We survey historic buildings, and too often the room we need is too tight or too fragile to send people into. I'd like a small six-legged robot with a driven wheel on each foot to take instruments in: it rolls over flat floors and steps over what it can't roll over. We build our own field kit and will make about ten a year. The technician who builds them also mends them on site with hand tools, so keep the kinds of spare part few.

It carries half a kilo of instruments, as two 250 g units tied on top, one toward each end. They have no common mounting. It has to get up a 60 mm step, over a crest 60 mm high and 100 mm long, and across a 60 mm ditch. On the flat I want 0.1 m/s or better, and it should climb a 1 in 10 ramp. It should run for an hour on a charge, with about a fifth of that spent stepping, and then take a fresh battery without being taken apart. It works indoors in the dry, on old stone and tile, so nothing hard may roll on the floor. We drive it by radio, but there must also be a stop on the robot that cuts every drive, and releasing it must not start anything.

Standing up, it has to go into our transport case, which is 450 x 320 x 230 mm inside, and it should weigh under 3 kg without the instruments. Keep it cheap: it's a working tool and some will get broken. A small light-engineering shop makes the parts. There's no money for moulds, and one person does all the assembly.

**Design reasoning**

**Six legs on cheap hips**

The case and the 60 mm obstacles set the leg. I take two links of 75 mm and a 70 mm wheel, so the hip stands 75 + 75 + 35 = 185 mm above the floor. With an end hip swung out 90° and its knee folded back 90°, the shank hangs plumb and the wheel has risen 75 mm. In that pose links of 60 mm would only just reach the top of the step.

Each leg gets three axes, all across the body: hip, knee and wheel. A vertical hip axis would steer more neatly, but it needs six more servos of 60 g. I first check what the hips can hold.

I estimate 2.4 kg for the robot, so with instruments it weighs 2.9 x 9.81 = 28.4 N. The worst stance on the flat is a tripod: two end wheels on one side, 57.5 mm from the centreline, and a middle wheel 139.5 mm out on the other. At rest an end wheel takes 28.4 x 139.5 / 197 / 2 = 10.1 N. A 25 mm stride, with the centre of mass 7 mm behind the middle and 160 mm up, and a total push of 4.5 N add (28.4 x 32 + 4.5 x 160) / 320 = 5.1 N. The hip then holds 15.2 x 25 + 1.5 x 185 = 657 N mm.

A cheap standard-size hobby servo stalls at 1.47 N m. I assume that it can hold 0.7 N m for long, so 0.66 lies only 6% under a guess and isn't shown to pass. Six extra servos would raise it to 0.70 before their brackets are counted, so the vertical axis goes and the robot steers by skidding. A 65 mm stride, even at rest, would need 16.5 x 65 = 1,070 N mm.

The controller therefore keeps a loaded wheel within 25 mm of plumb and limits the push to 1.5 N a wheel and 4.5 N in all. If one wheel alone meets a step with its leg plumb, its hip sees 4.5 x 150 = 675 N mm, so the robot rolls on plumb legs. The wheel servos have it easy: 1.5 N x 35 mm is 0.05 N m, against 0.19 rated. At 300°/s they roll at 0.18 m/s.

**Legs that pass each other**

With all wheels in line on each side, the middle leg is in trouble. Its hip swings 47° before the knee servo nears the body. Lifted 60 mm, its axle is then about 120 mm forward. With the front leg 25 mm into its back stroke, that wheel's axle stands at 135, so the two centres are about √(15² + 60²) = 62 mm apart, too close for 70 mm wheels. So I set the middle wheels 82 mm further out than the end ones. That widens the tripod too, and makes a body with 70 mm ends and a 234 mm middle.

Each servo carries its link directly, on one side. A fork with a second bearing would spare the output shaft, but the end hip servos lie back to back with 3 mm between them, which leaves no room for inner arms. Each link lies 8.5 mm outboard of the face that carries its servo, and so clears the servo's 8 mm boss by 0.5 mm.

All twelve links are one piece, left and right, upper and lower: 121.5 x 35 x 5 mm in acetal. The weakest sections are two 7 x 5 mm strips beside the window and the servo. A tyre with a friction of 0.85 slides at 13 N, and at the window this gives 13 x 168.5 + 15.2 x 17.5 = 2,456 N mm on 58 mm³, or 42 MPa. Acetal yields near 65, but the stress peak at the window's corners and the fatigue of repeated skids aren't in that sum. They must be worked out before release, and the link widened if it falls short. Aluminium links would be stronger, but add about 0.2 kg and take half of the hip's small margin.

The wheel is acetal as well, 6 mm thick. A 3 mm rubber ring in a groove would leave half of the rim bare, only 1 mm behind the tread, where a sharp stone edge reaches it. So the tyre is a bought 7 mm ring, stretched into a hollow round the rim. Still 6.8 mm thick when stretched, it covers the rim's full width and stands over 5 mm proud. A sideways skid at a friction of 0.85 presses it 40° out of the wheel's plane, and the hollow holds it up to 50°. At these numbers links and wheels are milled from sheet with no tooling beyond soft jaws, so inside corners get a 1.6 mm radius.

**Two plates screwed through their edges**

The body is two laser-cut acetal plates, 23 mm apart, with the hip servos lying between them. Thin aluminium plates on pillars would be lighter, but the servos need brackets at the plate edges anyway, and those can join the plates too. A 6 mm plate leaves 2 mm of plastic on each side of an M2 thread in its edge; a 3 mm plate would leave 0.5 mm.

The aluminium brackets sit flush in notches, so the links pass 2.5 mm outside them. Those that hold servos are milled, with pilots that locate the ears. The end brackets and the stop panel are flat and laser-cut. Round the central opening the bottom plate has a diagonal cross that carries the controller board, and it leaves under 40 mm for a drill in front of the screw places. So those four brackets are cut from angle, with a foot screwed up under the plate.

**Power, stop and leads**

I estimate 14 W rolling and 60 W stepping, so a mean of 0.8 x 14 + 0.2 x 60 = 23 W. A 7.4 V, 4 Ah pack holds 29.6 Wh; 80% of that lasts 1.02 hours. Each leg has a 6 V, 6 A regulator, against 2.5 + 2.5 + 0.8 = 5.8 A with its three servos stalled.

The pack lies across the rear bay in a printed PETG tray with a lid. Undo two thumb screws and the plug, and it draws out to the right.

The stop is a 16 mm latching button on the rear left edge. One contact opens the drive switch ahead of all six regulators. The other clears a latch that only the operator's command sets again. I allow 100 N for a slap on it.

Knee and wheel leads run up the inboard side of each leg, with slack loops at knee and hip, and pass under the body to keyed sockets on the board. There is no connector at the hip. That saves twelve connectors, but changing a wheel servo means drawing its whole lead out.

**Building it**

Saddles and opening brackets go on the bottom plate first. Each hip servo is screwed to its two brackets on the bench and slid in from the side. The end brackets, stop panel and top plate close the frame. The board drops in through the opening, then the battery slides in. Links with their servos, and wheels with their horns, are built up aside, pushed on their splines with the legs pointing down, and held by one M3 screw each. A leg comes off by one screw, once its two leads are unplugged and drawn out.

**Against the brief**

- Case: met, 390 x 286 x 202.5 mm over the wheels, inside 450 x 320 x 230.
- Mass: to be tested. I estimate 2.4 kg, with perhaps 0.1 more for leads, against 3 kg; weigh the first one.
- Payload: to be tested. It rests on the assumed 0.7 N m, which needs a heat run. If the servo can't hold the 0.67 that the hip sees with the leads' weight, the hips need stronger ones. The rear tie must be under 3.9 mm wide to pass between battery tray and hip bracket.
- Step, crest and ditch: the reach is there, but they are to be tested. I estimate 0.67 N m on a middle knee at the step. The centre of mass lies 7 mm behind the middle hips, so balance is narrow with the rear pair lifted. I still have to work out balance and torque for each pose of the climb.
- Speed: met on paper, 0.18 m/s against 0.1.
- Ramp: to be tested. With 3% for rolling it needs 28.4 x 0.13 = 3.7 N of the 4.5, which relies on an accurate push limit, held by measured current.
- Turning: to be tested. 4.5 N won't skid six loaded wheels, so the robot first rocks its weight on to the middle pair.
- One hour: to be tested. Stepping without pause, it lasts 24 minutes.
- Battery change: met. A fresh pack in a spare tray goes in without tools; with only one tray, the lid's two screws must come out.
- Floors: met, only rubber rolls on them. I estimate that a sharp stone edge dents the ring by less than 2 mm under the worst wheel load of 15.2 N, and the rim lies over 5 mm behind the tread.
- Stop: met on paper; the circuit is to be tested. The servos have no brakes, so a robot stopped on bent legs sinks. That stays open: I must ask the surveyors whether it may, and if not, hips and knees need brakes.
- Radio: to be tested. The controller has a Wi-Fi module, but its range through old walls isn't shown.
- Spares: met for the legs, with one link, one wheel and two kinds of servo. The body needs four kinds of bracket and a panel. Hex keys and a cross-head screwdriver change the leg parts.
- Assembly: by one person, to be tried on the first robot.
- Cost: not costed; parts and shop work must be priced before release.

design.py (build123d, millimetres) builds the pieces and their assembly, and ends with product, the parts list, where each made piece names the folder of its shop programs. Its other words: bodies: what moves as one, the first standing still; joins: how the copies of a body hold; joints: a tree, each at 0 in the pose drawn; holds_by: the pair that keeps a setting, or hand, or load; rolls: how it runs on the floor; cables: drawn only; order: each copy with the way it comes from, and how far; show: about six seconds of the product at work; along: threaded on before the wire is fixed; carries: the load of its use; yearly: how many are made in a year; spec: the ratings, loads, sizes and flows of such a product; drives: what moves each axis; tools: tool points with their payload; balances: it walks, flies, swims or balances. Part 1 of 2:

FILE: design.py
"""Six-legged wheel-leg survey robot: two acetal body plates, six legs of two flat links, eighteen servos."""

import math

from build123d import *


# Legs
LINK_PITCH = 75  # hip to knee, and knee to axle
LINK_WIDTH = 35
LINK_THICK = 5
LINK_TAIL = 29  # beyond the lower axis
LINK_STEP = 8.5  # each link lies this far outboard of the face that carries its servo
WINDOW_LENGTH, WINDOW_WIDTH, WINDOW_AT = 11, 21, 22
CUTOUT_LENGTH, CUTOUT_WIDTH = 41.5, 21  # takes standard servo cases up to 41 x 20.2
GUSSET_SLOT_WIDTH, GUSSET_SLOT_DEPTH = 3.5, 2  # under each ear of the servo, so that it lies flat
CORNER_R = 1.6  # inside corners of the links and the milled brackets
WHEEL_D, WHEEL_THICK = 70, 6  # over the tread
TYRE_CORD, TYRE_PROUD = 7, 5.75  # the tread is a rubber ring, stretched into a hollow round the rim; it is wider than the rim
RIM_D = WHEEL_D - 2 * TYRE_PROUD
OVAL_LENGTH, OVAL_WIDTH, OVAL_AT, OVALS = 20, 11, 15.5, 4
WHEEL_RECESS_D, WHEEL_RECESS_DEPTH = 30, 2  # takes the horn on the inboard side
EDGE_BREAK = 0.3
AXLE_Z = WHEEL_D / 2
KNEE_Z = AXLE_Z + LINK_PITCH
HIP_Z = KNEE_Z + LINK_PITCH

# Body
HIP_X = 160
PLATE_THICK, PLATE_GAP = 6, 23
END_X, NECK_X, END_Y = 178, 120, 35
WAIST_X, WAIST_Y = 49, 117
OPENING_X, OPENING_Y, OPENING_CUT_X, OPENING_CUT_Y = 62, 72, 20, 19
PORT_D, PORT_XS = 25, (-140, -90, 90, 140)
CROSS_HOLE_D, CROSS_HOLE_FIRST, CROSS_HOLE_PITCH, CROSS_HOLES = 10, 28, 19, 3
BODY_DEPTH = 2 * PLATE_THICK + PLATE_GAP
BELLY_Z = HIP_Z - BODY_DEPTH / 2
FLOOR_Z = BELLY_Z + PLATE_THICK
ROOF_Z = FLOOR_Z + PLATE_GAP
BRACKET_THICK, BRACKET_WIDTH = 3, 10
FLANGE_WIDTH, FLANGE_HEIGHT, FLANGE_PITCH = 26, 7, 18
BRACKET_PITCH = BODY_DEPTH - PLATE_THICK
NOTCH_PLAY = 0.6  # the brackets lie flush in notches of both plates
EDGE_THREAD_DEPTH, EDGE_DRILL_DEPTH = 6.5, 8
BRACKET_HOLE_D = 3
# A hip servo stands on two bosses of each of its brackets, whose pilots enter the holes of its ears. The brackets are
# relieved between the plates, so that the servos at each end stand 3 apart, back to back, and may be 36.5 high
BOSS_SEAT_D, BOSS_HEIGHT, RELIEF, PILOT_D, PILOT_LENGTH = 6.5, 4, 1, 4.1, 2
HIP_INSET = BRACKET_THICK - RELIEF + BOSS_HEIGHT  # from the plate's edge to the ears
# The cross keeps drill and driver from the windows' edges, so the brackets round the opening have a foot under the plate
FOOT_LENGTH, FOOT_SCREW_AT = 15, 9.5  # from the bracket's face
PAYLOAD_X, PAYLOAD_KG = 115, 0.25  # an instrument between the ports at each end, tied round the top plate's neck

# Threads: diameter, pitch, tap drill
M2, M2_PITCH, M2_DRILL = 2, 0.4, 1.6
M2_5, M2_5_PITCH, M2_5_DRILL = 2.5, 0.45, 2.05
M3, M3_PITCH, M3_DRILL = 3, 0.5, 2.5
M2_CLEAR, M3_CLEAR = 2.4, 3.4
M2_SINK_D, M3_SINK_D = 4.5, 6.7  # heads of ISO 10642
M2_5_WASHER_D, WASHER_THICK, EAR_SCREW_LENGTH = 6, 0.5, 8

# Standard-size servo; z = 0 is the face of the ears that is bolted on, the origin lies on the shaft
CASE_LENGTH, CASE_WIDTH, CASE_R = 40.5, 20, 1
CASE_AT = 11  # middle of the case, from the shaft
CASE_BACK, CASE_TOP, DECK_TOP, BOSS_TOP = 27.5, 3.5, 6, 8
DECK_INSET, DECK_BLEND, BOSS_D = 2.5, 0.6, 13
NOSE_D, NOSE_AT = 8, 25.5  # the deck swells over the motor's pinion
EAR_SPAN, EAR_WIDTH, EAR_THICK = 54, 19, 2.5
EAR_PITCH_X, EAR_PITCH_Y, EAR_HOLE_D, EAR_SLOT = 48, 10, 4.2, 2.6
GUSSET_LENGTH, GUSSET_WIDTH, GUSSET_HEIGHT = 6, 1.5, 1.5  # on the shaft side of each ear, between its holes
CASE_NOTCH, CASE_NOTCH_DEPTH = 4.2, 2
SEAM_DEPTHS, SEAM_WIDTH, SEAM_SINK = (7, 24.5), 0.3, 0.2  # top cover, middle case, bottom cover
CASE_SCREW_D, CASE_SCREW_HEAD, CROSS_LENGTH, CROSS_WIDTH = 3.2, 1.4, 2, 0.5
GROMMET_DEPTH, GROMMET_OUT, GROMMET_WIDTH, GROMMET_HEIGHT = 24, 0.8, 6, 3.5
SPLINE_D, SPLINE_ROOT_D, SPLINE_TEETH, SPLINE_TOP = 5.9, 5.4, 25, 11.5  # 25T servo spline
JOURNAL_D, JOURNAL_LENGTH, JOURNAL_PLAY, SHAFT_THREAD_DEPTH = 6, 10, 0.04, 6
LEAD_END = CASE_LENGTH / 2 - CASE_AT + GROMMET_OUT

# Horns; z = 0 is the inboard face of the link or wheel that they carry
DISC_D, DISC_THICK, DISC_PCD = 26, 3, 18
HUB_D, HUB_BORE, HUB_CLEAR_D, HUB_BELOW = 8.5, 3.2, 9, 0.2
STAR_SPAN, STAR_WIDTH, STAR_PCD = 28, 5, 22  # four arms behind the wheel's spokes
SEAT_PLAY, SPLINE_PLAY = 0.2, 0.02
HORN_SCREWS = 4
SOCKET_TOP = SPLINE_TOP - LINK_STEP
HEAD_RECESS_D, HEAD_RECESS_DEPTH = 6.2, 0.5

# Battery across the rear bay, in a closed tray that draws out to the right; it is changed and charged in its tray
BATTERY_LENGTH, BATTERY_WIDTH, BATTERY_HEIGHT, BATTERY_R = 90, 46, 17, 2
SWELL_ROOM = 3  # between the pack and the lid; an aged pack grows by a tenth, 1.7
PAD_LENGTH, PAD_WIDTH, PAD_THICK, PAD_AT = 40, 10, 4, 38  # soft foam under the lid, squeezed to 3 on each end of the pack, whose middle is free to swell
TRAY_WALL, TRAY_R, TRAY_PLAY, TRAY_ROOM = 2, 4, 0.3, 0.5  # TRAY_PLAY: round the pack; TRAY_ROOM: round the tray
TRAY_LENGTH, TRAY_WIDTH = (size + 2 * (TRAY_PLAY + TRAY_WALL) for size in (BATTERY_LENGTH, BATTERY_WIDTH))
TRAY_HEIGHT = PLATE_GAP - TRAY_ROOM  # with its lid
TRAY_SKIN = (TRAY_HEIGHT - BATTERY_HEIGHT - SWELL_ROOM) / 2  # floor and roof
TRAY_X = -OPENING_X - BRACKET_THICK - TRAY_ROOM - TRAY_WIDTH / 2
TRAY_LEAD_IN = 0.5
LID_HEIGHT, LID_HEAD_SINK = 6, 0.25
RIM_HEIGHT = TRAY_HEIGHT - LID_HEIGHT
LIP_THICK, LIP_HEIGHT, LIP_PLAY, REBATE_DEPTH = 0.9, 1.5, 0.2, 2  # the tray's lip locates the lid
LUG_D, LUG_HEIGHT, LUGS = 11, 7, ((-5, -53), (17, -53))
POST_D, POSTS = 10, (LUGS[0], (-5, 51))  # for the lid's screws
INSERT_HOLE_DEPTH = 5.5
WIRE_NOTCH_X, WIRE_NOTCH_WIDTH, WIRE_NOTCH_HEIGHT = 6, 8, 5
INSERT_D, INSERT_LENGTH = 4, 4
THUMB_D, THUMB_THICK, THUMB_LENGTH = 12, 2.5, 10  # DIN 653 M3

# Stop button, 16 mm, on a panel in the rear left edge
EDGE_ANGLE = math.degrees(math.atan2(WAIST_Y - END_Y, NECK_X - WAIST_X))
STOP_ALONG = -10  # from the middle of that edge
STOP_D, STOP_PITCH, STOP_FLAT, STOP_PLAY = 16, 1, 7.4, 0.2  # STOP_FLAT: from the axis; it keeps the button from turning
STOP_DEPTH, STOP_THREAD, STOP_TAGS = 22, 10, 4
STOP_COLLAR_D, STOP_COLLAR, STOP_NUT_D, STOP_NUT = 20, 6, 20, 3
STOP_HEAD_D, STOP_HEAD, STOP_STEM_D, STOP_TRAVEL = 24, 7, 12, 4

# Controller board on the cross, along the right and front sides of the opening; it lifts out through the opening
BOARD_THICK, BOARD_RIGHT, BOARD_FRONT = 1.6, -66, 59
BOARD_OUTLINE = [
    (-41, BOARD_RIGHT), (28, BOARD_RIGHT), (BOARD_FRONT, -30), (BOARD_FRONT, 52), (46, 65), (38, 65), (25, 52),
    (25, 23), (2, 0), (-33, 0), (-33, -34), (-49, -34), (-49, -58),
]
BOARD_HOLE_D, BOARD_HOLES = 4.4, ((-44, -39), (32.5, -48), (42.5, 60.5), (21, 12), (-28.5, -25))
STANDOFF_D, STANDOFF_HEIGHT, SPIGOT_D, SPIGOT_LENGTH = 6, 4, 4.2, 1.4  # WA-SMSI M3
BOARD_Z = FLOOR_Z + STANDOFF_HEIGHT
# Each leg has a regulator at the board's edge and three upright sockets inside it: their place, and the order of hip (0), knee (1) and wheel (2)
SOCKET_PITCH, SOCKET_INSET = 7.5, 20
RIGHT_ROW, FRONT_ROW = BOARD_RIGHT + SOCKET_INSET, BOARD_FRONT - SOCKET_INSET
OUTLETS = {
    "middle right": (Location((-29.5, RIGHT_ROW, 0)), (0, 1, 2)),
    "rear right": (Location((-7, RIGHT_ROW, 0)), (2, 1, 0)),
    "rear left": (Location((15.5, RIGHT_ROW, 0)), (0, 1, 2)),
    "front right": (Location((FRONT_ROW, -17, 0), 90), (0, 2, 1)),
    "front left": (Location((FRONT_ROW, 17, 0), 90), (1, 2, 0)),
    "middle left": (Location((FRONT_ROW, 39.5, 0), 90), (0, 1, 2)),
}
SERVO_WAYS, STOP_WAYS = 3, 4
PIN_PITCH, PIN_SIZE, PIN_HOLE_D, PIN_TAIL, PLUG_GRIP = 2.5, 0.64, 0.95, 3.4, 0.04  # JST XH
XH_END, XH_WIDTH, XH_OFFSET, XH_HEIGHT, XH_MATED = 2.45, 5.75, 0.5, 7, 9.8
XH_WALL, XH_FLOOR, XH_KEY, XH_PLAY = 0.85, 2, 1, 0.1
STOP_SOCKET = Location((FRONT_ROW + PIN_PITCH / 2, 0, 0), 180)
XT60_AT = Location((-35, -10.5, 0), 90)  # mouth of the XT60 socket; its plug stands free over the rear window, with 20 clear each side
XT60_WIDTH, XT60_HEIGHT, XT60_LENGTH, XT60_WALL, XT60_KEY, XT60_NOSE, XT60_GRIP = 15.5, 8.2, 13, 0.9, 2.6, 7.5, 12
XT60_PITCH, XT60_PIN_D, XT60_PINS_AT, XT60_HOLE_D = 7.2, 2.5, 16.35, 2.7

# Leads and their clips
LEAD_D, LEAD_BEND = 1.3, 4.1
LEAD_LANE, LEAD_LAYER = 4.2, 1.5  # leads side by side, and one on another
LOOP_OUT, LOOP_RISE, END_TURN = 9, 11, 4  # slack loops at the joints; the turn round the end of the body
GAP_RISE = 6.5  # the two hip leads of each end pass on edge between their servos, this far above and below the shafts
WIRE_D, WIRE_BEND = 3.5, 10.5  # 14 AWG, silicone
CLIP_SIZE, CLIP_WALL, CLIP_EYE_HEIGHT, CLIP_BAND, CLIP_MOUTH = 11, 1, 3, 5, 1.2
CLIP_EYE_WIDTH, SADDLE_EYE_WIDTH = 8.6, 13  # two and three lanes
CLIP_DEPTH, CLIP_ABOVE = GROMMET_DEPTH - LEAD_LANE / 2, 20  # on the servo's side: from the ears, and from the shaft
SADDLE_ARM, SADDLE_WIDTH, SADDLE_FOOT = 11, 7, 3  # SADDLE_ARM: from the eye to the screw
SADDLE_END_X, SADDLE_MID_X, SADDLE_MID_Y = 165, -24, 84
SADDLE_END_Y = END_Y - HIP_INSET + LINK_STEP - GROMMET_DEPTH
SADDLE_REAR_X, SADDLE_REAR_Y = -84, -28  # for the six leads of the rear legs

# Ranges are the controller's limits, within each servo's travel
SERVO_TRAVEL = 180
HIP_IN = 40  # swung inward, an end leg's upper link reaches the bottom plate at 44 degrees
HIP_OUT = SERVO_TRAVEL - HIP_IN
MIDDLE_SWING = 47  # the knee servo reaches the hip's flanged bracket, or the bottom plate, at 49 degrees
KNEE_SWING = SERVO_TRAVEL / 2
AXLE_DROP = 60  # an end leg that folds inward keeps its axle this far below its hip; at 52.5 the wheel reaches the bottom plate
# name, hip x, side, plate edge, the way that the hip servo's case runs from its shaft, hip range
LEGS = [
    (f"{place} {hand}", x, side, edge, way, swing)
    for place, x, edge, way, swing in (
        ("front", HIP_X, END_Y, -1, (-HIP_IN, HIP_OUT)),
        ("middle", 0, WAIST_Y, 1, (-MIDDLE_SWING, MIDDLE_SWING)),
        ("rear", -HIP_X, END_Y, 1, (-HIP_OUT, HIP_IN)),
    )
    for hand, side in (("left", 1), ("right", -1))
]

# Drives, in N m and A. Peak is the stall at 6 V; rated is taken as about half of it
JOINT_RATED, JOINT_PEAK, WHEEL_RATED, WHEEL_PEAK = 0.7, 1.47, 0.19, 0.39
JOINT_AMPS, WHEEL_AMPS = 1.2, 0.4  # at rated torque
ROBOT_KG, CENTRE_X, CENTRE_Z = 2.4, -7, 160
# The controller keeps the hips under their rated torque by two limits; wider swings are for lifted legs
STRIDE = 25  # a wheel that bears weight stays within this of plumb under its hip
WHEEL_PUSH, TOTAL_PUSH = 1.5, 4.5  # N at the floor, driving or braking: of one wheel, and of all together; held by their measured currents

UP, DOWN = (0, 0, 1), (0, 0, -1)
FLIP = Rot(180, 0, 0)
STANDING, HANGING = (Align.CENTER, Align.CENTER, Align.MIN), (Align.CENTER, Align.CENTER, Align.MAX)


def facing(origin, x_dir, z_dir):
    return Plane(origin, x_dir, z_dir).location


def quartered(points):
    """A closed outline from its quarter in +x, +y, listed from the x axis toward the y axis."""
    half = [*points, *((-x, y) for x, y in reversed(points))]
    return [*half, *((-x, -y) for x, y in half)]


def ear_holes():
    return [(CASE_AT + i * EAR_PITCH_X / 2, j * EAR_PITCH_Y / 2) for i in (-1, 1) for j in (-1, 1)]


def horn_holes(circle):
    return [(p.position.X, p.position.Y) for p in PolarLocations(circle / 2, HORN_SCREWS, start_angle=45)]


def link_ear_holes():
    return [(LINK_PITCH - x, y) for x, y in ear_holes()]


def plate_outline():
    return quartered([(END_X, END_Y), (NECK_X, END_Y), (WAIST_X, WAIST_Y)])


def opening_outline():
    return quartered([(OPENING_X, OPENING_Y - OPENING_CUT_Y), (OPENING_X - OPENING_CUT_X, OPENING_Y)])


CROSS_SLOPE = (OPENING_Y - OPENING_CUT_Y / 2) / (OPENING_X - OPENING_CUT_X / 2)


def window_outlines():
    """The four triangles that the diagonal cross leaves of the opening."""
    end_y, side_x = OPENING_Y - OPENING_CUT_Y, OPENING_X - OPENING_CUT_X
    end = [(OPENING_X, -end_y), (OPENING_X, end_y), (OPENING_X - end_y / CROSS_SLOPE, 0)]
    side = [(side_x, OPENING_Y), (-side_x, OPENING_Y), (0, OPENING_Y - side_x * CROSS_SLOPE)]
    return [[(k * x, k * y) for x, y in window] for window in (end, side) for k in (1, -1)]


def cross_holes():
    angle = math.atan(CROSS_SLOPE)
    radii = [CROSS_HOLE_FIRST + k * CROSS_HOLE_PITCH for k in range(CROSS_HOLES)]
    return [(i * r * math.cos(angle), j * r * math.sin(angle)) for i, j in ((1, 1), (-1, 1), (-1, -1), (1, -1)) for r in radii]


def hip_brackets(leg):
    """Places of the brackets at the shaft end and the motor end of a hip servo."""
    _, x, side, edge, way, _ = leg
    return [facing((x + way * (CASE_AT + k * EAR_PITCH_X / 2), side * (edge - BRACKET_THICK), HIP_Z), (0, 0, 1), (0, side, 0)) for k in (-1, 1)]


def bracket_places():
    """By piece. Each has x upward and z outward, from the back of its notch."""
    edge = Location((-(NECK_X + WAIST_X) / 2, (WAIST_Y + END_Y) / 2, HIP_Z), EDGE_ANGLE)
    return {
        "Strip bracket": [p for leg in LEGS for p in hip_brackets(leg)[: 2 if leg[1] else 1]],
        "Hip bracket": [hip_brackets(leg)[1] for leg in LEGS if not leg[1]],
        "Flanged bracket": [facing((k * (END_X - BRACKET_THICK), 0, HIP_Z), UP, (k, 0, 0)) for k in (1, -1)],
        "Stop panel": [edge * facing((STOP_ALONG, -BRACKET_THICK, 0), UP, (0, 1, 0))],
        "Opening bracket": [
            *(facing((k * (OPENING_X + BRACKET_THICK), 0, HIP_Z), UP, (-k, 0, 0)) for k in (1, -1)),
            *(facing((0, k * (OPENING_Y + BRACKET_THICK), HIP_Z), UP, (0, -k, 0)) for k in (1, -1)),
        ],
    }


BRACKETS = bracket_places()
BRACKET_FACE = Pos(0, 0, BRACKET_THICK)


def bracket_holes():
    return [(k * EAR_PITCH_Y / 2, 0) for k in (-1, 1)]


def screw_holes(name):
    """The countersunk holes of that bracket; those round the opening have only the upper ones."""
    levels, rows = (1,) if name == "Opening bracket" else (-1, 1), (0,) if name == "Strip bracket" else (-1, 1)
    return [(i * BRACKET_PITCH / 2, j * FLANGE_PITCH / 2) for i in levels for j in rows]


def edge_screw_places(level):
    """Where the bracket screws enter the edge of the top (1) or bottom (-1) plate."""
    return [p * Pos(x, y) for name, places in BRACKETS.items() for p in places for x, y in screw_holes(name) if x * level > 0]


def edge_holes(level):
    """The same places in that plate's own coordinates."""
    return [Pos(0, 0, -ROOF_Z if level > 0 else -BELLY_Z) * p for p in edge_screw_places(level)]


def foot_holes():
    """In an opening bracket's own coordinates, on the underside of its foot."""
    return [(-BODY_DEPTH / 2 - BRACKET_THICK, k * FLANGE_PITCH / 2, FOOT_SCREW_AT) for k in (-1, 1)]


def foot_screw_places():
    return [Pos((p * BRACKET_FACE * FLIP * Pos(at)).position) * FLIP for p in BRACKETS["Opening bracket"] for at in foot_holes()]


def notch_outlines():
    """A notch for each bracket; those of the middle hips' flanged brackets run out at the corner."""
    outlines = []
    for name, places in BRACKETS.items():
        half, depth = ((BRACKET_WIDTH if name == "Strip bracket" else FLANGE_WIDTH) + NOTCH_PLAY) / 2, 2 * BRACKET_THICK
        for place in places:
            corners = [(place * Pos(0, y, z)).position for y, z in ((-half, 0), (-half, depth), (half, depth), (half, 0))]
            outlines.append([(c.X + depth * (0 < WAIST_X - c.X < BRACKET_THICK), c.Y) for c in corners])
    return outlines


def saddle_place(leg):
    """Under the bottom plate; the leads run along x of the saddle, its screw lies toward +y."""
    _, x, side, *_ = leg
    if x:
        return facing((math.copysign(SADDLE_END_X, x), side * SADDLE_END_Y, BELLY_Z), (-side, 0, 0), DOWN)
    return facing((SADDLE_MID_X, side * SADDLE_MID_Y, BELLY_Z), (0, -1, 0), DOWN)


SADDLES = [*map(saddle_place, LEGS), facing((SADDLE_REAR_X, SADDLE_REAR_Y, BELLY_Z), (1, 0, 0), DOWN)]


def belly_threads():
    """M3 through the bottom plate, for the saddles and the feet of the brackets."""
    return [tuple(p.position)[:2] for p in [*(p * Pos(0, SADDLE_ARM) for p in SADDLES), *foot_screw_places()]]


def thumb_screw_holes():
    return [(TRAY_X + x, y) for x, y in LUGS]


INSERTS = [*(Pos(x, y) * FLIP for x, y in LUGS), *(Pos(x, y, RIM_HEIGHT) for x, y in POSTS)]  # in the tray: for the thumb screws, then the lid's


def socket_place(name, level):
    """On the board, for the hip (0), knee (1) or wheel (2) of that leg. The pins lie along x: ground, 6 V, pulse."""
    place, order = OUTLETS[name]
    return place * Pos((order.index(level) - 1) * SOCKET_PITCH, 0) * Rot(0, 0, 90)


SOCKETS = [socket_place(leg[0], level) for leg in LEGS for level in range(3)]


def socket_pins(ways):
    return [((k - (ways - 1) / 2) * PIN_PITCH, 0) for k in range(ways)]


def xt60_pins():
    """Minus, then plus."""
    return [(k * XT60_PITCH / 2, -XT60_PINS_AT) for k in (-1, 1)]


def spline_outline(play=0):
    radii = (SPLINE_D + play) / 2, (SPLINE_ROOT_D + play) / 2
    step = math.pi / SPLINE_TEETH
    return [(radii[k % 2] * math.cos(k * step), radii[k % 2] * math.sin(k * step)) for k in range(2 * SPLINE_TEETH)]


def plate_sketch(openings):
    with BuildSketch() as plate:
        Polygon(*plate_outline(), align=None)
        for outline in openings:
            Polygon(*outline, align=None, mode=Mode.SUBTRACT)
        for outline in notch_outlines():
            Polygon(*outline, align=None, mode=Mode.SUBTRACT)
        with Locations(*((x, 0) for x in PORT_XS)):
            Circle(PORT_D / 2, mode=Mode.SUBTRACT)
    return plate.sketch


def edge_hole_cutter():
    """Tapped M2, drilled on with the tap drill."""
    with BuildPart() as hole:
        Cylinder(M2 / 2, EDGE_THREAD_DEPTH, align=HANGING)
        Cylinder(M2_DRILL / 2, EDGE_DRILL_DEPTH, align=HANGING)
    return hole.part


def make_top_plate():
    sketch, cutter = plate_sketch([opening_outline()]), edge_hole_cutter()
    with BuildPart() as plate:
        extrude(sketch, PLATE_THICK)
        with Locations(*edge_holes(1)):
            add(cutter, mode=Mode.SUBTRACT)
    return plate.part


def make_bottom_plate():
    sketch, cutter = plate_sketch(window_outlines()), edge_hole_cutter()
    with BuildPart() as plate:
        extrude(sketch, PLATE_THICK)
        with Locations(*cross_holes()):
            Hole(CROSS_HOLE_D / 2, PLATE_THICK)
        with Locations(*belly_threads()):
            Hole(M3 / 2, PLATE_THICK)
        with Locations(*thumb_screw_holes()):
            Hole(M3_CLEAR / 2, PLATE_THICK)
        with Locations(*(Pos(x, y) * FLIP for x, y in BOARD_HOLES)):
            CounterSinkHole(M3_CLEAR / 2, M3_SINK_D / 2, PLATE_THICK, counter_sink_angle=90)
        with Locations(*edge_holes(-1)):
            add(cutter, mode=Mode.SUBTRACT)
    return plate.part


def strip_outline(width=BRACKET_WIDTH):
    return quartered([(BODY_DEPTH / 2, width / 2)])


def flanged_outline():
    step = BODY_DEPTH / 2 - FLANGE_HEIGHT
    return quartered([(BODY_DEPTH / 2, FLANGE_WIDTH / 2), (step, FLANGE_WIDTH / 2), (step, BRACKET_WIDTH / 2)])


def milled_sketch(outline):
    """A bracket's outline, with the inside corners that a cutter leaves."""
    with BuildSketch() as sketch:
        Polygon(*outline, align=None)
        if inside := [v for v in sketch.vertices() if abs(v.X) < PLATE_GAP / 2 and abs(v.Y) < BRACKET_WIDTH]:
            fillet(inside, CORNER_R)
    return sketch.sketch


def servo_bracket(outline, name):
    """Carries one end of a hip servo; z = 0 lies on the back of the notches."""
    sketch = milled_sketch(outline)
    with BuildPart() as bracket:
        extrude(sketch, BRACKET_THICK, dir=UP)
        Box(PLATE_GAP, FLANGE_WIDTH, RELIEF, align=STANDING, mode=Mode.SUBTRACT)
        with Locations(Plane.XY.offset(RELIEF)):
            with Locations(*bracket_holes()):
                Cylinder(BOSS_SEAT_D / 2, BOSS_HEIGHT, align=HANGING)
                Cylinder(PILOT_D / 2, BOSS_HEIGHT + PILOT_LENGTH, align=HANGING)
        chamfer(bracket.edges().group_by(Axis.Z)[0], EDGE_BREAK)
        with Locations(BRACKET_FACE):
            with Locations(*bracket_holes()):
                CounterSinkHole(M2_5 / 2, BRACKET_HOLE_D / 2, counter_sink_angle=90)
            with Locations(*screw_holes(name)):
                CounterSinkHole(M2_CLEAR / 2, M2_SINK_D / 2, counter_sink_angle=90)
    return bracket.part


def make_strip_bracket():
    return servo_bracket(strip_outline(), "Strip bracket")


def make_hip_bracket():
    """Flanged, at the motor end of each middle hip."""
    return servo_bracket(flanged_outline(), "Hip bracket")


def make_flanged_bracket():
    """On the end faces."""
    with BuildPart() as bracket:
        with BuildSketch():
            Polygon(*flanged_outline(), align=None)
        extrude(amount=BRACKET_THICK)
        with Locations(BRACKET_FACE):
            with Locations(*bracket_holes()):
                Hole(BRACKET_HOLE_D / 2)
            with Locations(*screw_holes("Flanged bracket")):
                CounterSinkHole(M2_CLEAR / 2, M2_SINK_D / 2, counter_sink_angle=90)
    return bracket.part


def make_opening_bracket():
    """Cut from an angle; z = 0 is its face, and its foot points to +z."""
    sketch = milled_sketch(flanged_outline())
    with BuildPart() as bracket:
        extrude(sketch, BRACKET_THICK, dir=UP)
        with Locations((-BODY_DEPTH / 2, 0)):
            Box(BRACKET_THICK, FLANGE_WIDTH, FOOT_LENGTH, align=(Align.MAX, Align.CENTER, Align.MIN))
        with Locations(*(facing(at, UP, (-1, 0, 0)) for at in foot_holes())):
            Hole(M3_CLEAR / 2, BRACKET_THICK)
        with Locations(FLIP):
            with Locations(*bracket_holes()):
                Hole(BRACKET_HOLE_D / 2)
            with Locations(*screw_holes("Opening bracket")):
                CounterSinkHole(M2_CLEAR / 2, M2_SINK_D / 2, counter_sink_angle=90)
    return bracket.part


def stop_section(play=0):
    """The barrel of a 16 mm panel button, with its flat on top."""
    with BuildSketch() as section:
        Circle((STOP_D + play) / 2)
        with Locations((STOP_FLAT + play / 2, 0)):
            Rectangle(STOP_D, STOP_D, align=(Align.MIN, Align.CENTER), mode=Mode.SUBTRACT)
    return section.sketch


def make_stop_panel():
    hole = stop_section(STOP_PLAY)
    with BuildPart() as panel:
        with BuildSketch():
            Polygon(*strip_outline(FLANGE_WIDTH), align=None)
            add(hole, mode=Mode.SUBTRACT)
        extrude(amount=BRACKET_THICK)
        with Locations(BRACKET_FACE):
            with Locations(*screw_holes("Stop panel")):
                CounterSinkHole(M2_CLEAR / 2, M2_SINK_D / 2, counter_sink_angle=90)
    return panel.part


def make_leg_link():
    """Upper and lower links are alike, left and right. x runs down the leg, z = 0 is the inboard face."""
    centres = LINK_PITCH + LINK_TAIL - LINK_WIDTH / 2
    with BuildPart() as link:
        with BuildSketch():
            with Locations((centres / 2, 0)):
                SlotCenterToCenter(centres, LINK_WIDTH)
            with Locations((WINDOW_AT, 0)):
                RectangleRounded(WINDOW_LENGTH, WINDOW_WIDTH, CORNER_R, mode=Mode.SUBTRACT)
            with Locations((LINK_PITCH - CASE_AT, 0)):  # standard servo case
                RectangleRounded(CUTOUT_LENGTH, CUTOUT_WIDTH, CORNER_R, mode=Mode.SUBTRACT)
        extrude(amount=LINK_THICK)
        with Locations(Plane.XY.offset(LINK_THICK)):
            CounterBoreHole(HUB_CLEAR_D / 2, (DISC_D + SEAT_PLAY) / 2, DISC_THICK)  # floor behind the disc
            with Locations(*link_ear_holes()):
                Hole(M2_5 / 2)
        mouth = [e for e in link.edges().filter_by(GeomType.CIRCLE).group_by(Axis.Z)[-1] if abs(e.radius - DISC_D / 2) < 1]
        cutout = link.faces().sort_by(Axis.Z)[0].inner_wires().sort_by(SortBy.LENGTH)[-1]
        chamfer([*mouth, *cutout.edges()], EDGE_BREAK)
        with BuildSketch():
            with Locations((LINK_PITCH - CASE_AT, 0)):  # gussets of a standard servo's ears
                SlotOverall(EAR_SPAN, GUSSET_SLOT_WIDTH)
        extrude(amount=GUSSET_SLOT_DEPTH, mode=Mode.SUBTRACT)
        with Locations(Plane.XY.reverse()):
            with Locations(*horn_holes(DISC_PCD)):
                CounterSinkHole(M2_CLEAR / 2, M2_SINK_D / 2, counter_sink_angle=90)
    return link.part


def make_wheel():
    """z = 0 is the inboard face."""
    with BuildPart() as wheel:
        with BuildSketch():
            Circle(RIM_D / 2)
            with PolarLocations(OVAL_AT, OVALS):
                Ellipse(OVAL_LENGTH / 2, OVAL_WIDTH / 2, mode=Mode.SUBTRACT)
        extrude(amount=WHEEL_THICK)
        with Locations((0, 0, WHEEL_THICK / 2)):
            Torus((WHEEL_D - TYRE_CORD) / 2, TYRE_CORD / 2, mode=Mode.SUBTRACT)
        with Locations(Plane.XY.reverse()):
            CounterBoreHole((HUB_D + SEAT_PLAY) / 2, WHEEL_RECESS_D / 2, WHEEL_RECESS_DEPTH)
            with Locations(*horn_holes(STAR_PCD)):
                Hole(M2 / 2)
        bore = [e for e in wheel.edges().filter_by(GeomType.CIRCLE) if abs(e.radius - HUB_D / 2) < SEAT_PLAY]
        chamfer(ShapeList(bore).sort_by(Axis.Z)[0], EDGE_BREAK)
    return wheel.part


def make_tyre():
    """Bought 52 inside, and drawn as stretched on the wheel."""
    with BuildPart() as tyre:
        Torus((WHEEL_D - TYRE_CORD) / 2, TYRE_CORD / 2)
    return tyre.part


def make_servo_case():
    """Bought: top cover with slotted ears, middle case, and bottom cover with four screws."""
    corners = GridLocations(CASE_LENGTH - CASE_NOTCH, CASE_WIDTH - CASE_NOTCH, 2, 2).local_locations
    corners = [Pos(CASE_AT, 0) * c for c in corners]
    with BuildPart() as case:
        with BuildSketch(Plane.XY.offset(-CASE_BACK)):
            with Locations((CASE_AT, 0)):
                RectangleRounded(CASE_LENGTH, CASE_WIDTH, CASE_R)
        extrude(amount=CASE_BACK + CASE_TOP)
        with BuildSketch(*(Plane.XY.offset(-depth) for depth in SEAM_DEPTHS)):
            with Locations((CASE_AT, 0)):
                Rectangle(CASE_LENGTH, CASE_WIDTH)
                RectangleRounded(CASE_LENGTH - 2 * SEAM_SINK, CASE_WIDTH - 2 * SEAM_SINK, CASE_R - SEAM_SINK, mode=Mode.SUBTRACT)
        extrude(amount=-SEAM_WIDTH, mode=Mode.SUBTRACT)
        with BuildSketch(Plane.XY.offset(CASE_TOP)):
            with Locations((CASE_AT, 0)):
                RectangleRounded(CASE_LENGTH - 2 * DECK_INSET, CASE_WIDTH - 2 * DECK_INSET, CASE_R)
            with Locations((NOSE_AT, 0)):
                Circle(NOSE_D / 2)
        extrude(amount=DECK_TOP - CASE_TOP)
        fillet(case.edges().group_by(Axis.Z)[-1], DECK_BLEND)
        with BuildSketch(Plane.XY.offset(DECK_TOP)):
            Circle(BOSS_D / 2)
        extrude(amount=BOSS_TOP - DECK_TOP)
        with BuildSketch():
            with Locations((CASE_AT, 0)):
                Rectangle(EAR_SPAN, EAR_WIDTH)
            for x, y in ear_holes():
                with Locations((x, y)):
                    Circle(EAR_HOLE_D / 2, mode=Mode.SUBTRACT)
                with Locations((x + math.copysign(EAR_HOLE_D / 2, x), y)):
                    Rectangle(EAR_HOLE_D, EAR_SLOT, mode=Mode.SUBTRACT)
        extrude(amount=-EAR_THICK)
        with BuildSketch(Plane.XZ):
            with Locations((CASE_AT, 0)):
                Trapezoid(CASE_LENGTH + 2 * GUSSET_LENGTH, GUSSET_HEIGHT, math.degrees(math.atan2(GUSSET_HEIGHT, GUSSET_LENGTH)), align=(Align.CENTER, Align.MIN))
        extrude(amount=GUSSET_WIDTH / 2, both=True)
        with BuildSketch(Plane.XY.offset(-CASE_BACK)):
            with Locations(*corners):
                Rectangle(CASE_NOTCH, CASE_NOTCH)
        extrude(amount=CASE_NOTCH_DEPTH, mode=Mode.SUBTRACT)
        with BuildSketch(Plane.XY.offset(CASE_NOTCH_DEPTH - CASE_BACK)):
            with Locations(*corners):
                Circle(CASE_SCREW_D / 2)
                Rectangle(CROSS_LENGTH, CROSS_WIDTH, mode=Mode.SUBTRACT)
                Rectangle(CROSS_WIDTH, CROSS_LENGTH, mode=Mode.SUBTRACT)
        extrude(amount=-CASE_SCREW_HEAD)
        with Locations((-LEAD_END, 0, -GROMMET_DEPTH)):
            Box(2 * GROMMET_OUT, GROMMET_WIDTH, GROMMET_HEIGHT, align=(Align.MIN, Align.CENTER, Align.CENTER))
        with Locations((0, 0, BOSS_TOP)):
            Hole(JOURNAL_D / 2, JOURNAL_LENGTH)
    return case.part


def make_servo_output():
    """Bought with the case: the shaft of the output gear, 25T spline, tapped M3."""
    with BuildPart() as shaft:
        with BuildSketch(Plane.XY.offset(BOSS_TOP)):
            Circle((JOURNAL_D - JOURNAL_PLAY) / 2)
        extrude(amount=-JOURNAL_LENGTH)
        with BuildSketch(Plane.XY.offset(BOSS_TOP)):
            Polygon(*spline_outline(), align=None)
        extrude(amount=SPLINE_TOP - BOSS_TOP)
        with Locations((0, 0, SPLINE_TOP)):
            Hole(M3 / 2, SHAFT_THREAD_DEPTH)
    return shaft.part


def horn_hub():
    with BuildPart() as hub:
        with BuildSketch(Plane.XY.offset(-HUB_BELOW)):
            Circle(HUB_D / 2)
        extrude(amount=LINK_THICK + HUB_BELOW)
        chamfer(hub.edges().sort_by(Axis.Z)[-1], EDGE_BREAK)
    return hub.part


def horn_bore():
    """Splined socket, screw hole and the recess for the screw's head."""
    with BuildPart() as bore:
        with BuildSketch(Plane.XY.offset(-HUB_BELOW)):
            Polygon(*spline_outline(SPLINE_PLAY), align=None)
        extrude(amount=SOCKET_TOP + HUB_BELOW)
        with BuildSketch():
            Circle(HUB_BORE / 2)
        extrude(amount=LINK_THICK)
        with BuildSketch(Plane.XY.offset(LINK_THICK)):
            Circle(HEAD_RECESS_D / 2)
        extrude(amount=-HEAD_RECESS_DEPTH)
    return bore.part


def make_joint_disc():
    """Bought: round horn, flush with the link's outer face."""
    hub, bore = horn_hub(), horn_bore()
    with BuildPart() as disc:
        with BuildSketch(Plane.XY.offset(LINK_THICK)):
            Circle(DISC_D / 2)
            with Locations(*horn_holes(DISC_PCD)):
                Circle(M2 / 2, mode=Mode.SUBTRACT)
        extrude(amount=-DISC_THICK)
        add(hub)
        add(bore, mode=Mode.SUBTRACT)
    return disc.part


def make_wheel_horn():
    """Bought: four-armed horn; its hub centres the wheel."""
    hub, bore = horn_hub(), horn_bore()
    with BuildPart() as horn:
        with BuildSketch():
            SlotOverall(STAR_SPAN, STAR_WIDTH, rotation=45)
            SlotOverall(STAR_SPAN, STAR_WIDTH, rotation=-45)
            with Locations(*horn_holes(STAR_PCD)):
                Circle(M2_CLEAR / 2, mode=Mode.SUBTRACT)
        extrude(amount=WHEEL_RECESS_DEPTH)
        add(hub)
        add(bore, mode=Mode.SUBTRACT)
    return horn.part


def screw(d, length, head):
    """A screw from its head's half section, (radius, z) from the shank outward and up, with a hexagon socket."""
    top, tip, key = head[-1][1], d / 10, {M2: 1.3, M2_5: 1.5, M3: 2}[d]
    with BuildPart() as body:
        with BuildSketch(Plane.XZ):
            Polygon((0, -length), (d / 2 - tip, -length), (d / 2, tip - length), *head, (0, top), align=None)
        revolve(axis=Axis.Z)
        with BuildSketch(Plane.XY.offset(top)):
            RegularPolygon(key / 2, 6, major_radius=False)
        extrude(amount=-0.4 * d, mode=Mode.SUBTRACT)
    return body.part


def button_head(d, z=0):
    """ISO 7380: 1.9 d across and 0.55 d high."""
    return [(0.95 * d, z), (0.95 * d, z + 0.1 * d), (0.77 * d, z + 0.37 * d), (0.43 * d, z + 0.55 * d)]


def make_countersunk_screw(d, length):
    """ISO 10642."""
    head = {M2: M2_SINK_D, M3: M3_SINK_D}[d]
    return screw(d, length, [(d / 2, (d - head) / 2), (head / 2, 0)])


def make_pan_screw(length):
    return screw(M2, length, [(M2 / 2, 0), (2, 0), (2, 0.7), (1.2, 1.6)])


def make_button_screw(length):
    return screw(M3, length, [(M3 / 2, 0), *button_head(M3)])


def make_washer_screw(d, length, washer_d):
    """Button head with a captive washer; z = 0 is under the washer."""
    washer = [(d / 2, 0), (washer_d / 2, 0), (washer_d / 2, WASHER_THICK)]
    return screw(d, length - WASHER_THICK, washer + button_head(d, WASHER_THICK))


def make_thumb_screw():
    with BuildPart() as body:
        Cylinder(THUMB_D / 2, THUMB_THICK, align=STANDING)
        Cylinder(M3 / 2, THUMB_LENGTH, align=HANGING)
        ends = body.edges().filter_by(GeomType.CIRCLE).group_by(Axis.Z)
        chamfer(ends[0] + ends[-1], EDGE_BREAK)
    return body.part


def make_insert():
    with BuildPart() as insert:
        Cylinder(INSERT_D / 2, INSERT_LENGTH, align=HANGING)
        Hole(M3 / 2)
    return insert.part


def make_board_standoff():
    """Bought: soldered under the board, whose underside is z = 0; tapped M3."""
    with BuildPart() as standoff:
        Cylinder(STANDOFF_D / 2, STANDOFF_HEIGHT, align=HANGING)
        Cylinder(SPIGOT_D / 2, SPIGOT_LENGTH, align=STANDING)
        Hole(M3 / 2)
    return standoff.part


def lead_hook(length, width):
    """Holds flat leads, which run along x and slip in under the lip at -y."""
    with BuildPart() as hook:
        Box(length, width + 2 * CLIP_WALL, CLIP_EYE_HEIGHT + CLIP_WALL, align=STANDING)
        Box(length, width, CLIP_EYE_HEIGHT, align=STANDING, mode=Mode.SUBTRACT)
        with Locations((0, -width / 2)):
            Box(length, 2 * CLIP_WALL, CLIP_MOUTH, align=STANDING, mode=Mode.SUBTRACT)
    return hook.part


def make_lead_clip():
    """Bought: self-adhesive pad with a hook."""
    hook = lead_hook(CLIP_BAND, CLIP_EYE_WIDTH)
    with BuildPart() as clip:
        Box(CLIP_SIZE, CLIP_SIZE, CLIP_WALL, align=STANDING)
        with Locations((0, 0, CLIP_WALL)):
            add(hook)
    return clip.part


def make_lead_saddle():
    """Bought: screw-on foot with a hook."""
    hook = lead_hook(SADDLE_WIDTH, SADDLE_EYE_WIDTH)
    with BuildPart() as saddle:
        with BuildSketch():
            with Locations((0, SADDLE_ARM)):
                Rectangle(SADDLE_WIDTH, SADDLE_ARM - SADDLE_EYE_WIDTH / 2, align=(Align.CENTER, Align.MAX))
                Circle(SADDLE_WIDTH / 2)
                Circle(M3_CLEAR / 2, mode=Mode.SUBTRACT)
        extrude(amount=SADDLE_FOOT)
        add(hook)
    return saddle.part


def make_battery():
    with BuildPart() as pack:
        Box(BATTERY_WIDTH, BATTERY_LENGTH, BATTERY_HEIGHT, align=STANDING)
        fillet(pack.edges(), BATTERY_R)
    return pack.part


def make_battery_pad():
    """Bought: a length of self-adhesive foam tape."""
    with BuildPart() as pad:
        Box(PAD_LENGTH, PAD_WIDTH, PAD_THICK, align=HANGING)
    return pad.part


def tray_sketch(inset=0, lugs=(), d=POST_D):
    """The tray's outline, drawn in by inset, with round-ended lugs on its ends."""
    with BuildSketch() as sketch:
        RectangleRounded(TRAY_WIDTH - 2 * inset, TRAY_LENGTH - 2 * inset, TRAY_R - inset)
        for x, y in lugs:
            with Locations((x, y / 2)):
                SlotCenterToCenter(abs(y), d, rotation=90)
    return sketch.sketch


def make_battery_tray():
    """Floor and walls round the pack. Its lugs take the thumb screws, and are the grip that it is drawn out by."""
    walls, foot, lip, room = tray_sketch(0, POSTS), tray_sketch(0, LUGS, LUG_D), tray_sketch(TRAY_WALL - LIP_THICK), tray_sketch(TRAY_WALL)
    with BuildPart() as tray:
        extrude(walls, RIM_HEIGHT)
        extrude(foot, LUG_HEIGHT)
        chamfer(tray.faces().sort_by(Axis.Z)[0].edges(), TRAY_LEAD_IN)
        extrude(lip, RIM_HEIGHT + LIP_HEIGHT)
        extrude(Pos(0, 0, TRAY_SKIN) * room, TRAY_HEIGHT, mode=Mode.SUBTRACT)
        with Locations((WIRE_NOTCH_X, -TRAY_LENGTH / 2, LUG_HEIGHT)):
            Box(WIRE_NOTCH_WIDTH, 4 * TRAY_WALL, TRAY_HEIGHT, align=STANDING, mode=Mode.SUBTRACT)
        with Locations(*INSERTS):
            Cylinder(INSERT_D / 2, INSERT_HOLE_DEPTH, align=HANGING, mode=Mode.SUBTRACT)
    return tray.part


def make_battery_lid():
    """Covers the pack under the top plate's port, and takes the rubbing; its tongue shuts the notch over the wires. z = 0 lies on the tray's rim."""
    walls, rebate, room = tray_sketch(0, POSTS), tray_sketch(TRAY_WALL - LIP_THICK - LIP_PLAY), tray_sketch(TRAY_WALL)
    tongue = RIM_HEIGHT - LUG_HEIGHT - WIRE_NOTCH_HEIGHT
    with BuildPart() as lid:
        extrude(walls, LID_HEIGHT)
        chamfer(lid.faces().sort_by(Axis.Z)[-1].edges(), TRAY_LEAD_IN)
        extrude(rebate, REBATE_DEPTH, mode=Mode.SUBTRACT)
        extrude(room, LID_HEIGHT - TRAY_SKIN, mode=Mode.SUBTRACT)
        with Locations((WIRE_NOTCH_X, -TRAY_LENGTH / 2, -tongue)):
            Box(WIRE_NOTCH_WIDTH - 2 * TRAY_PLAY, TRAY_WALL, tongue + LID_HEIGHT - TRAY_SKIN, align=(Align.CENTER, Align.MIN, Align.MIN))
        with Locations(*((x, y, LID_HEIGHT) for x, y in POSTS)):
            CounterSinkHole(M3_CLEAR / 2, M3_SINK_D / 2 + LID_HEAD_SINK, counter_sink_angle=90)
    return lid.part


def make_stop_button():
    """Bought: barrel with two break contacts and their solder tags; z = 0 is the panel's face."""
    barrel = stop_section()
    with BuildPart() as button:
        extrude(barrel, STOP_DEPTH, dir=DOWN)
        Cylinder(STOP_COLLAR_D / 2, STOP_COLLAR, align=STANDING)
        with Locations((0, 0, STOP_COLLAR)):
            Hole(STOP_STEM_D / 2, STOP_COLLAR + STOP_TRAVEL)
        with Locations((0, 0, -STOP_DEPTH)):
            with GridLocations(2 * PIN_PITCH, 2 * PIN_PITCH, 2, 2):
                Box(PIN_PITCH, PIN_SIZE, STOP_TAGS, align=HANGING)
    return button.part


def make_stop_head():
    """Bought with the button: it latches when struck, and a turn lets it out."""
    with BuildPart() as head:
        with Locations((0, 0, STOP_COLLAR + STOP_TRAVEL)):
            Cylinder(STOP_HEAD_D / 2, STOP_HEAD, align=STANDING)
        fillet(head.edges().sort_by(Axis.Z)[-1], STOP_HEAD / 2)
        Cylinder((STOP_STEM_D - JOURNAL_PLAY) / 2, STOP_COLLAR + STOP_TRAVEL, align=STANDING)
    return head.part


def make_stop_nut():
    """Bought with the button: slotted ring nut."""
    with BuildPart() as nut:
        with BuildSketch():
            Circle(STOP_NUT_D / 2)
            Circle(STOP_D / 2, mode=Mode.SUBTRACT)
            with PolarLocations(STOP_NUT_D / 2, 4):
                Rectangle(1.6, 2.5, mode=Mode.SUBTRACT)
        extrude(amount=STOP_NUT)
    return nut.part


def make_controller_board():
    with BuildPart() as board:
        with BuildSketch():
            Polygon(*BOARD_OUTLINE, align=None)
            with Locations(*BOARD_HOLES):
                Circle(BOARD_HOLE_D / 2, mode=Mode.SUBTRACT)
            for sockets, ways in ((SOCKETS, SERVO_WAYS), ([STOP_SOCKET], STOP_WAYS)):
                with Locations(*(p * Pos(pin) for p in sockets for pin in socket_pins(ways))):
                    Circle(PIN_HOLE_D / 2, mode=Mode.SUBTRACT)
            with Locations(*(XT60_AT * Pos(pin) for pin in xt60_pins())):
                Circle(XT60_HOLE_D / 2, mode=Mode.SUBTRACT)
        extrude(amount=BOARD_THICK)
    return board.part

def xh_length(ways):
    return (ways - 1) * PIN_PITCH + 2 * XH_END


def xh_section(ways, play=0):
    """The room in a JST XH shroud, with the two slots in one wall that key the plug."""
    with BuildSketch(Plane.XY.offset(XH_FLOOR)) as section:
        with Locations((0, -XH_OFFSET)):
            Rectangle(xh_length(ways) - 2 * XH_WALL - play, XH_WIDTH - 2 * XH_WALL - play)
        with Locations(socket_pins(ways)[0], socket_pins(ways)[-1]):
            Rectangle(XH_KEY - play, XH_WIDTH / 2 - XH_OFFSET, align=(Align.CENTER, Align.MIN))
    return section.sketch


def make_socket(ways):
    """Bought: JST XH, upright; z = 0 is the board's upper face."""
    room = xh_section(ways)
    with BuildPart() as socket:
        with Locations((0, -XH_OFFSET)):
            Box(xh_length(ways), XH_WIDTH, XH_HEIGHT, align=STANDING)
        extrude(room, XH_HEIGHT, dir=UP, mode=Mode.SUBTRACT)
        with BuildSketch(Plane.XY.offset(-PIN_TAIL)):
            with Locations(*socket_pins(ways)):
                Rectangle(PIN_SIZE, PIN_SIZE)
        extrude(amount=PIN_TAIL + XH_HEIGHT - XH_WALL)
    return socket.part


def make_plug(ways):
    """Bought, crimped on its lead: JST XH, in its socket's coordinates."""
    section = xh_section(ways, XH_PLAY)
    with BuildPart() as plug:
        extrude(section, XH_MATED - XH_FLOOR, dir=UP)
        with Locations((0, -XH_OFFSET, XH_MATED)):
            Box(xh_length(ways), XH_WIDTH, XH_WALL, align=HANGING)
        with BuildSketch():
            with Locations(*socket_pins(ways)):
                Rectangle(PIN_SIZE - PLUG_GRIP, PIN_SIZE - PLUG_GRIP)
        extrude(amount=XH_HEIGHT, mode=Mode.SUBTRACT)
    return plug.part


def xt60_section(inset):
    """XT60 shell, keyed by two cut corners; it lies on z = 0 and faces +y."""
    with BuildSketch(Plane.XZ) as section:
        with Locations((0, XT60_HEIGHT / 2)):
            Rectangle(XT60_WIDTH - 2 * inset, XT60_HEIGHT - 2 * inset)
        chamfer(section.vertices().group_by(Axis.X)[0], XT60_KEY - inset / 2)
    return section.sketch


def make_battery_socket():
    """Bought: XT60PW, for the board's edge."""
    shell, mouth = xt60_section(0), xt60_section(XT60_WALL)
    with BuildPart() as socket:
        extrude(shell, XT60_LENGTH, dir=(0, -1, 0))
        extrude(mouth, XT60_NOSE, dir=(0, -1, 0), mode=Mode.SUBTRACT)
        for x, y in xt60_pins():
            with Locations((x, -XT60_LENGTH, XT60_HEIGHT / 2)):
                Box(XT60_HOLE_D, XT60_PINS_AT - XT60_LENGTH + XT60_HOLE_D / 2, XT60_PIN_D, align=(Align.CENTER, Align.MAX, Align.CENTER))
            with Locations((x, y, XT60_HEIGHT / 2)):
                Cylinder(XT60_PIN_D / 2, XT60_HEIGHT / 2 + PIN_TAIL, align=HANGING)
    return socket.part


def make_battery_plug():
    """Bought with the pack: XT60."""
    shell, nose = xt60_section(0), xt60_section(XT60_WALL - PLUG_GRIP / 2)
    with BuildPart() as plug:
        extrude(shell, XT60_GRIP, dir=(0, 1, 0))
        extrude(nose, XT60_NOSE, dir=(0, -1, 0))
    return plug.part


# Frames of a leg: each has z along the axis, outward; x runs down the leg for the limbs, and from the shaft along the case for the servos
def hip_servo_place(leg):
    _, x, side, edge, way, _ = leg
    return facing((x, side * (edge - HIP_INSET), HIP_Z), (way, 0, 0), (0, side, 0))


def limb_place(leg, level):
    """The inboard face of the upper link (0), the lower link (1) or the wheel (2), on its axis."""
    _, x, side, edge, *_ = leg
    y = edge - HIP_INSET + (level + 1) * LINK_STEP
    return facing((x, side * y, HIP_Z - level * LINK_PITCH), (0, 0, -1), (0, side, 0))


def servo_place(leg, level):
    """The servo of the hip (0), the knee (1) or the wheel (2)."""
    return limb_place(leg, level - 1) * Pos(LINK_PITCH, 0) * Rot(0, 0, 180) if level else hip_servo_place(leg)


def output_place(leg, level):
    return limb_place(leg, level) * Pos(0, 0, -LINK_STEP)


def clip_place(leg, level):
    """On the rearward side of the knee (1) or wheel (2) servo."""
    at = (servo_place(leg, level) * Pos(CLIP_ABOVE, 0, -CLIP_DEPTH)).position
    return facing(at - Vector(CASE_WIDTH / 2, 0, 0), (0, 0, 1), (-1, 0, 0))


HORN_SEAT = Pos(0, 0, LINK_THICK - HEAD_RECESS_DEPTH)
BOARD_PLACE = Pos(0, 0, BOARD_Z)
BOARD_TOP = BOARD_PLACE * Pos(0, 0, BOARD_THICK)
TRAY_PLACE = Pos(TRAY_X, 0, FLOOR_Z)
LID_PLACE = TRAY_PLACE * Pos(0, 0, RIM_HEIGHT)
STOP_PLACE = BRACKETS["Stop panel"][0] * BRACKET_FACE


def cable(corners, d=LEAD_D, bend=LEAD_BEND, finish="black plastic"):
    """A cable through (body, point) corners, each rounded with the bend radius."""
    bodies, points = [c[0] for c in corners], [Vector(c[1]) for c in corners]
    ways = [(b - a).normalized() for a, b in zip(points, points[1:])]
    through = [(bodies[0], points[0], ways[0])]
    for body, point, before, after in zip(bodies[1:], points[1:], ways, ways[1:]):
        back = bend * math.tan(math.radians(before.get_angle(after)) / 2)
        through += [(body, point - before * back, before), (body, point + after * back, after)] if back > 0.1 else [(body, point, after)]
    through.append((bodies[-1], points[-1], ways[-1]))
    return {"d": d, "finish": finish, "through": [[body, [round(v, 2) for v in p], [round(v, 3) for v in way]] for body, p, way in through]}


def on(body, *points):
    return [(body, p) for p in points]


def floor_z(layer=0):
    """Of a lead that lies flat on the bottom plate, or on so many others."""
    return FLOOR_Z + (layer + 0.5) * LEAD_LAYER


def under_z(layer=0):
    return BELLY_Z - (layer + 0.5) * LEAD_LAYER


OVER_Z = BOARD_Z + BOARD_THICK + XH_MATED + LEAD_BEND + 0.5  # the leads come to their plugs above the board's parts
SLOT_Y = (BOARD_RIGHT - OPENING_Y) / 2  # between the board and the right side of the opening, wide enough for a plug
LEFT_LANE = (OPENING_Y + BRACKET_THICK + WAIST_Y - HIP_INSET - CASE_BACK) / 2  # between the left bracket and the middle hip servo
SIDE_X = CASE_WIDTH / 2 + CLIP_WALL + CLIP_EYE_HEIGHT / 2  # the leads climb the rearward side of the servos
CASE_HIGH = CASE_AT + CASE_LENGTH / 2


def servo_exit(leg, level):
    """The lead leaves the grommet downward and turns up the servo's side, through the clip."""
    x, y, z = (servo_place(leg, level) * Pos(-LEAD_END, 0, -GROMMET_DEPTH)).position
    turn, top = z - LEAD_BEND - 0.5, z + LEAD_END + CLIP_ABOVE
    return [(x, y, z), (x, y, turn), (x - SIDE_X, y, turn), (x - SIDE_X, y, top)]


def leg_run(leg, level):
    """A knee (1) or wheel (2) lead from its servo through the saddle under the body, with a slack loop at each joint."""
    name, x, side, *_ = leg
    upper, lower = f"{name} upper link", f"{name} lower link"
    y, rear = servo_exit(leg, 1)[0][1] + side * (level - 1) * LEAD_LANE, x - SIDE_X
    if level == 1:
        run = on(upper, *servo_exit(leg, 1))
    else:
        low, loop = servo_exit(leg, 2), AXLE_Z + CASE_HIGH + 7
        run = on(lower, *low, (rear, low[0][1], loop), (x + LOOP_OUT, low[0][1], loop))
        run += on(upper, (x + LOOP_OUT, y, loop + LOOP_RISE), (rear, y, loop + LOOP_RISE), (rear, y, KNEE_Z + CLIP_ABOVE))
    loop, at, end = KNEE_Z + CASE_HIGH + 5, saddle_place(leg).position, END_X + END_TURN
    run += on(upper, (rear, y, loop))
    if x > 0:
        return run + on("body", (end, y, loop + END_TURN), (end, y, under_z()), (at.X - SADDLE_WIDTH, y, under_z()))
    run += on(upper, (x + LOOP_OUT, y, loop))
    if x < 0:
        return run + on("body", (x + LOOP_OUT, y, loop + LOOP_RISE), (-end, y, loop + LOOP_RISE), (-end, y, under_z()), (at.X + SADDLE_WIDTH, y, under_z()))
    lane = at.X + (level - 1.5) * LEAD_LANE
    return run + on("body", (x + LOOP_OUT, y, loop + LOOP_RISE), (lane, y, loop + LOOP_RISE), (lane, y, under_z()), (lane, at.Y - side * SADDLE_WIDTH, under_z()))


def hip_run(leg):
    """A hip lead from its grommet; those at the ends turn back into the gap between the two servos."""
    _, x, side, _, way, _ = leg
    x0, y, z = (hip_servo_place(leg) * Pos(-LEAD_END, 0, -GROMMET_DEPTH)).position
    turn = x0 - way * (LEAD_BEND + 0.05)
    if not x:
        return on("body", (x0, y, z), (turn, y, z))
    return on("body", (x0, y, z), (turn, y, z), (turn, 0, z + side * GAP_RISE), (x, 0, z + side * GAP_RISE))


def front_way(side, level, socket):
    """Knee and wheel leads come up through the inner port, the hip's passes beside it; all rise before the opening."""
    port, rise = PORT_XS[2], OPENING_X + 8
    if level:
        y = side * (level - 0.5) * LEAD_LANE
        way = [(port + PORT_D, y, under_z()), (port + 8, y, under_z()), (port - 5, y, floor_z() + 1)]
    else:
        way = [(NECK_X + 4, 0, HIP_Z + side * GAP_RISE), (port + 14, socket.Y, floor_z())]
    return [*way, (rise + 7, socket.Y, floor_z()), (rise, socket.Y, floor_z()), (rise, socket.Y, OVER_Z)]


def rear_way(side, level, socket):
    """Under the battery's bay, the left leg's leads below the right one's, and up beside the board. The hip's joins them by the outer port."""
    z, y, lane = under_z(side > 0), side * (SADDLE_END_Y + (level - 1) * LEAD_LANE), SADDLE_REAR_Y + side * (level - 1) * LEAD_LANE
    way = [] if level else [(PORT_XS[0] + side * 3 - 7, 0, HIP_Z + side * GAP_RISE), (PORT_XS[0] + side * 3, 0, z)]
    way += [(-NECK_X - 5, y, z), (SADDLE_REAR_X - 12, lane, z), (socket.X - 20, lane, z), (socket.X, SLOT_Y + 12, z)]
    return [*way, (socket.X, SLOT_Y, z), (socket.X, SLOT_Y, OVER_Z)]


def left_way(layer, x, z):
    """In a stack behind the left bracket, and up over the board's end."""
    return [(-FLANGE_WIDTH / 2, LEFT_LANE, floor_z(layer)), (OPENING_X - OPENING_CUT_X - 6, LEFT_LANE, floor_z(layer)), (x, OPENING_Y - 12, z)]


def middle_way(side, level, socket):
    """Knee and wheel leads come up round the side of the opening."""
    lane, x = SADDLE_MID_X + (level - 1.5) * LEAD_LANE, BOARD_FRONT - level * LEAD_LANE
    if side < 0:
        start = (socket.X, SLOT_Y, under_z(1)) if level else (socket.X, -SADDLE_MID_Y, OVER_Z)
        return [start, (socket.X, SLOT_Y, OVER_Z)]
    layer, inside = level + 1, OPENING_Y - LEAD_BEND - 2
    if level:
        way = [(lane, inside, under_z()), (lane, inside, floor_z(layer)), (lane, LEFT_LANE, floor_z(layer))]
    else:
        way = [(lane, WAIST_Y - HIP_INSET - GROMMET_DEPTH, HIP_Z), (lane, LEFT_LANE, floor_z(layer))]
    return [*way, *left_way(layer, x, OVER_Z), (x, socket.Y, OVER_Z)]


def plug_top(place):
    return (BOARD_TOP * place * Pos(0, 0, XH_MATED)).position


def servo_lead(leg, level):
    """The whole lead of the hip (0), knee (1) or wheel (2) servo, up to its plug on the board."""
    name, x, side, *_ = leg
    socket = plug_top(socket_place(name, level))
    way = (front_way if x > 0 else rear_way if x < 0 else middle_way)(side, level, socket)
    return cable((leg_run(leg, level) if level else hip_run(leg)) + on("body", *way, (socket.X, socket.Y, OVER_Z), socket))


def stop_lead():
    """Four cores of 26 AWG, flat, from the button's tags to its plug; over the board it passes beneath the servo leads."""
    tags, turn = ((STOP_PLACE * Pos(0, 0, -depth)).position for depth in (STOP_DEPTH, STOP_DEPTH + STOP_TAGS + LEAD_BEND))
    socket, x, z = plug_top(STOP_SOCKET), BOARD_FRONT - 2, OVER_Z - 6
    way = [(OPENING_CUT_X - OPENING_X, LEFT_LANE, floor_z()), *left_way(0, x, z), (x, socket.Y, z), (x - 9, socket.Y, OVER_Z)]
    return cable(on("body", tags, turn, *way, (socket.X, socket.Y, OVER_Z), socket))
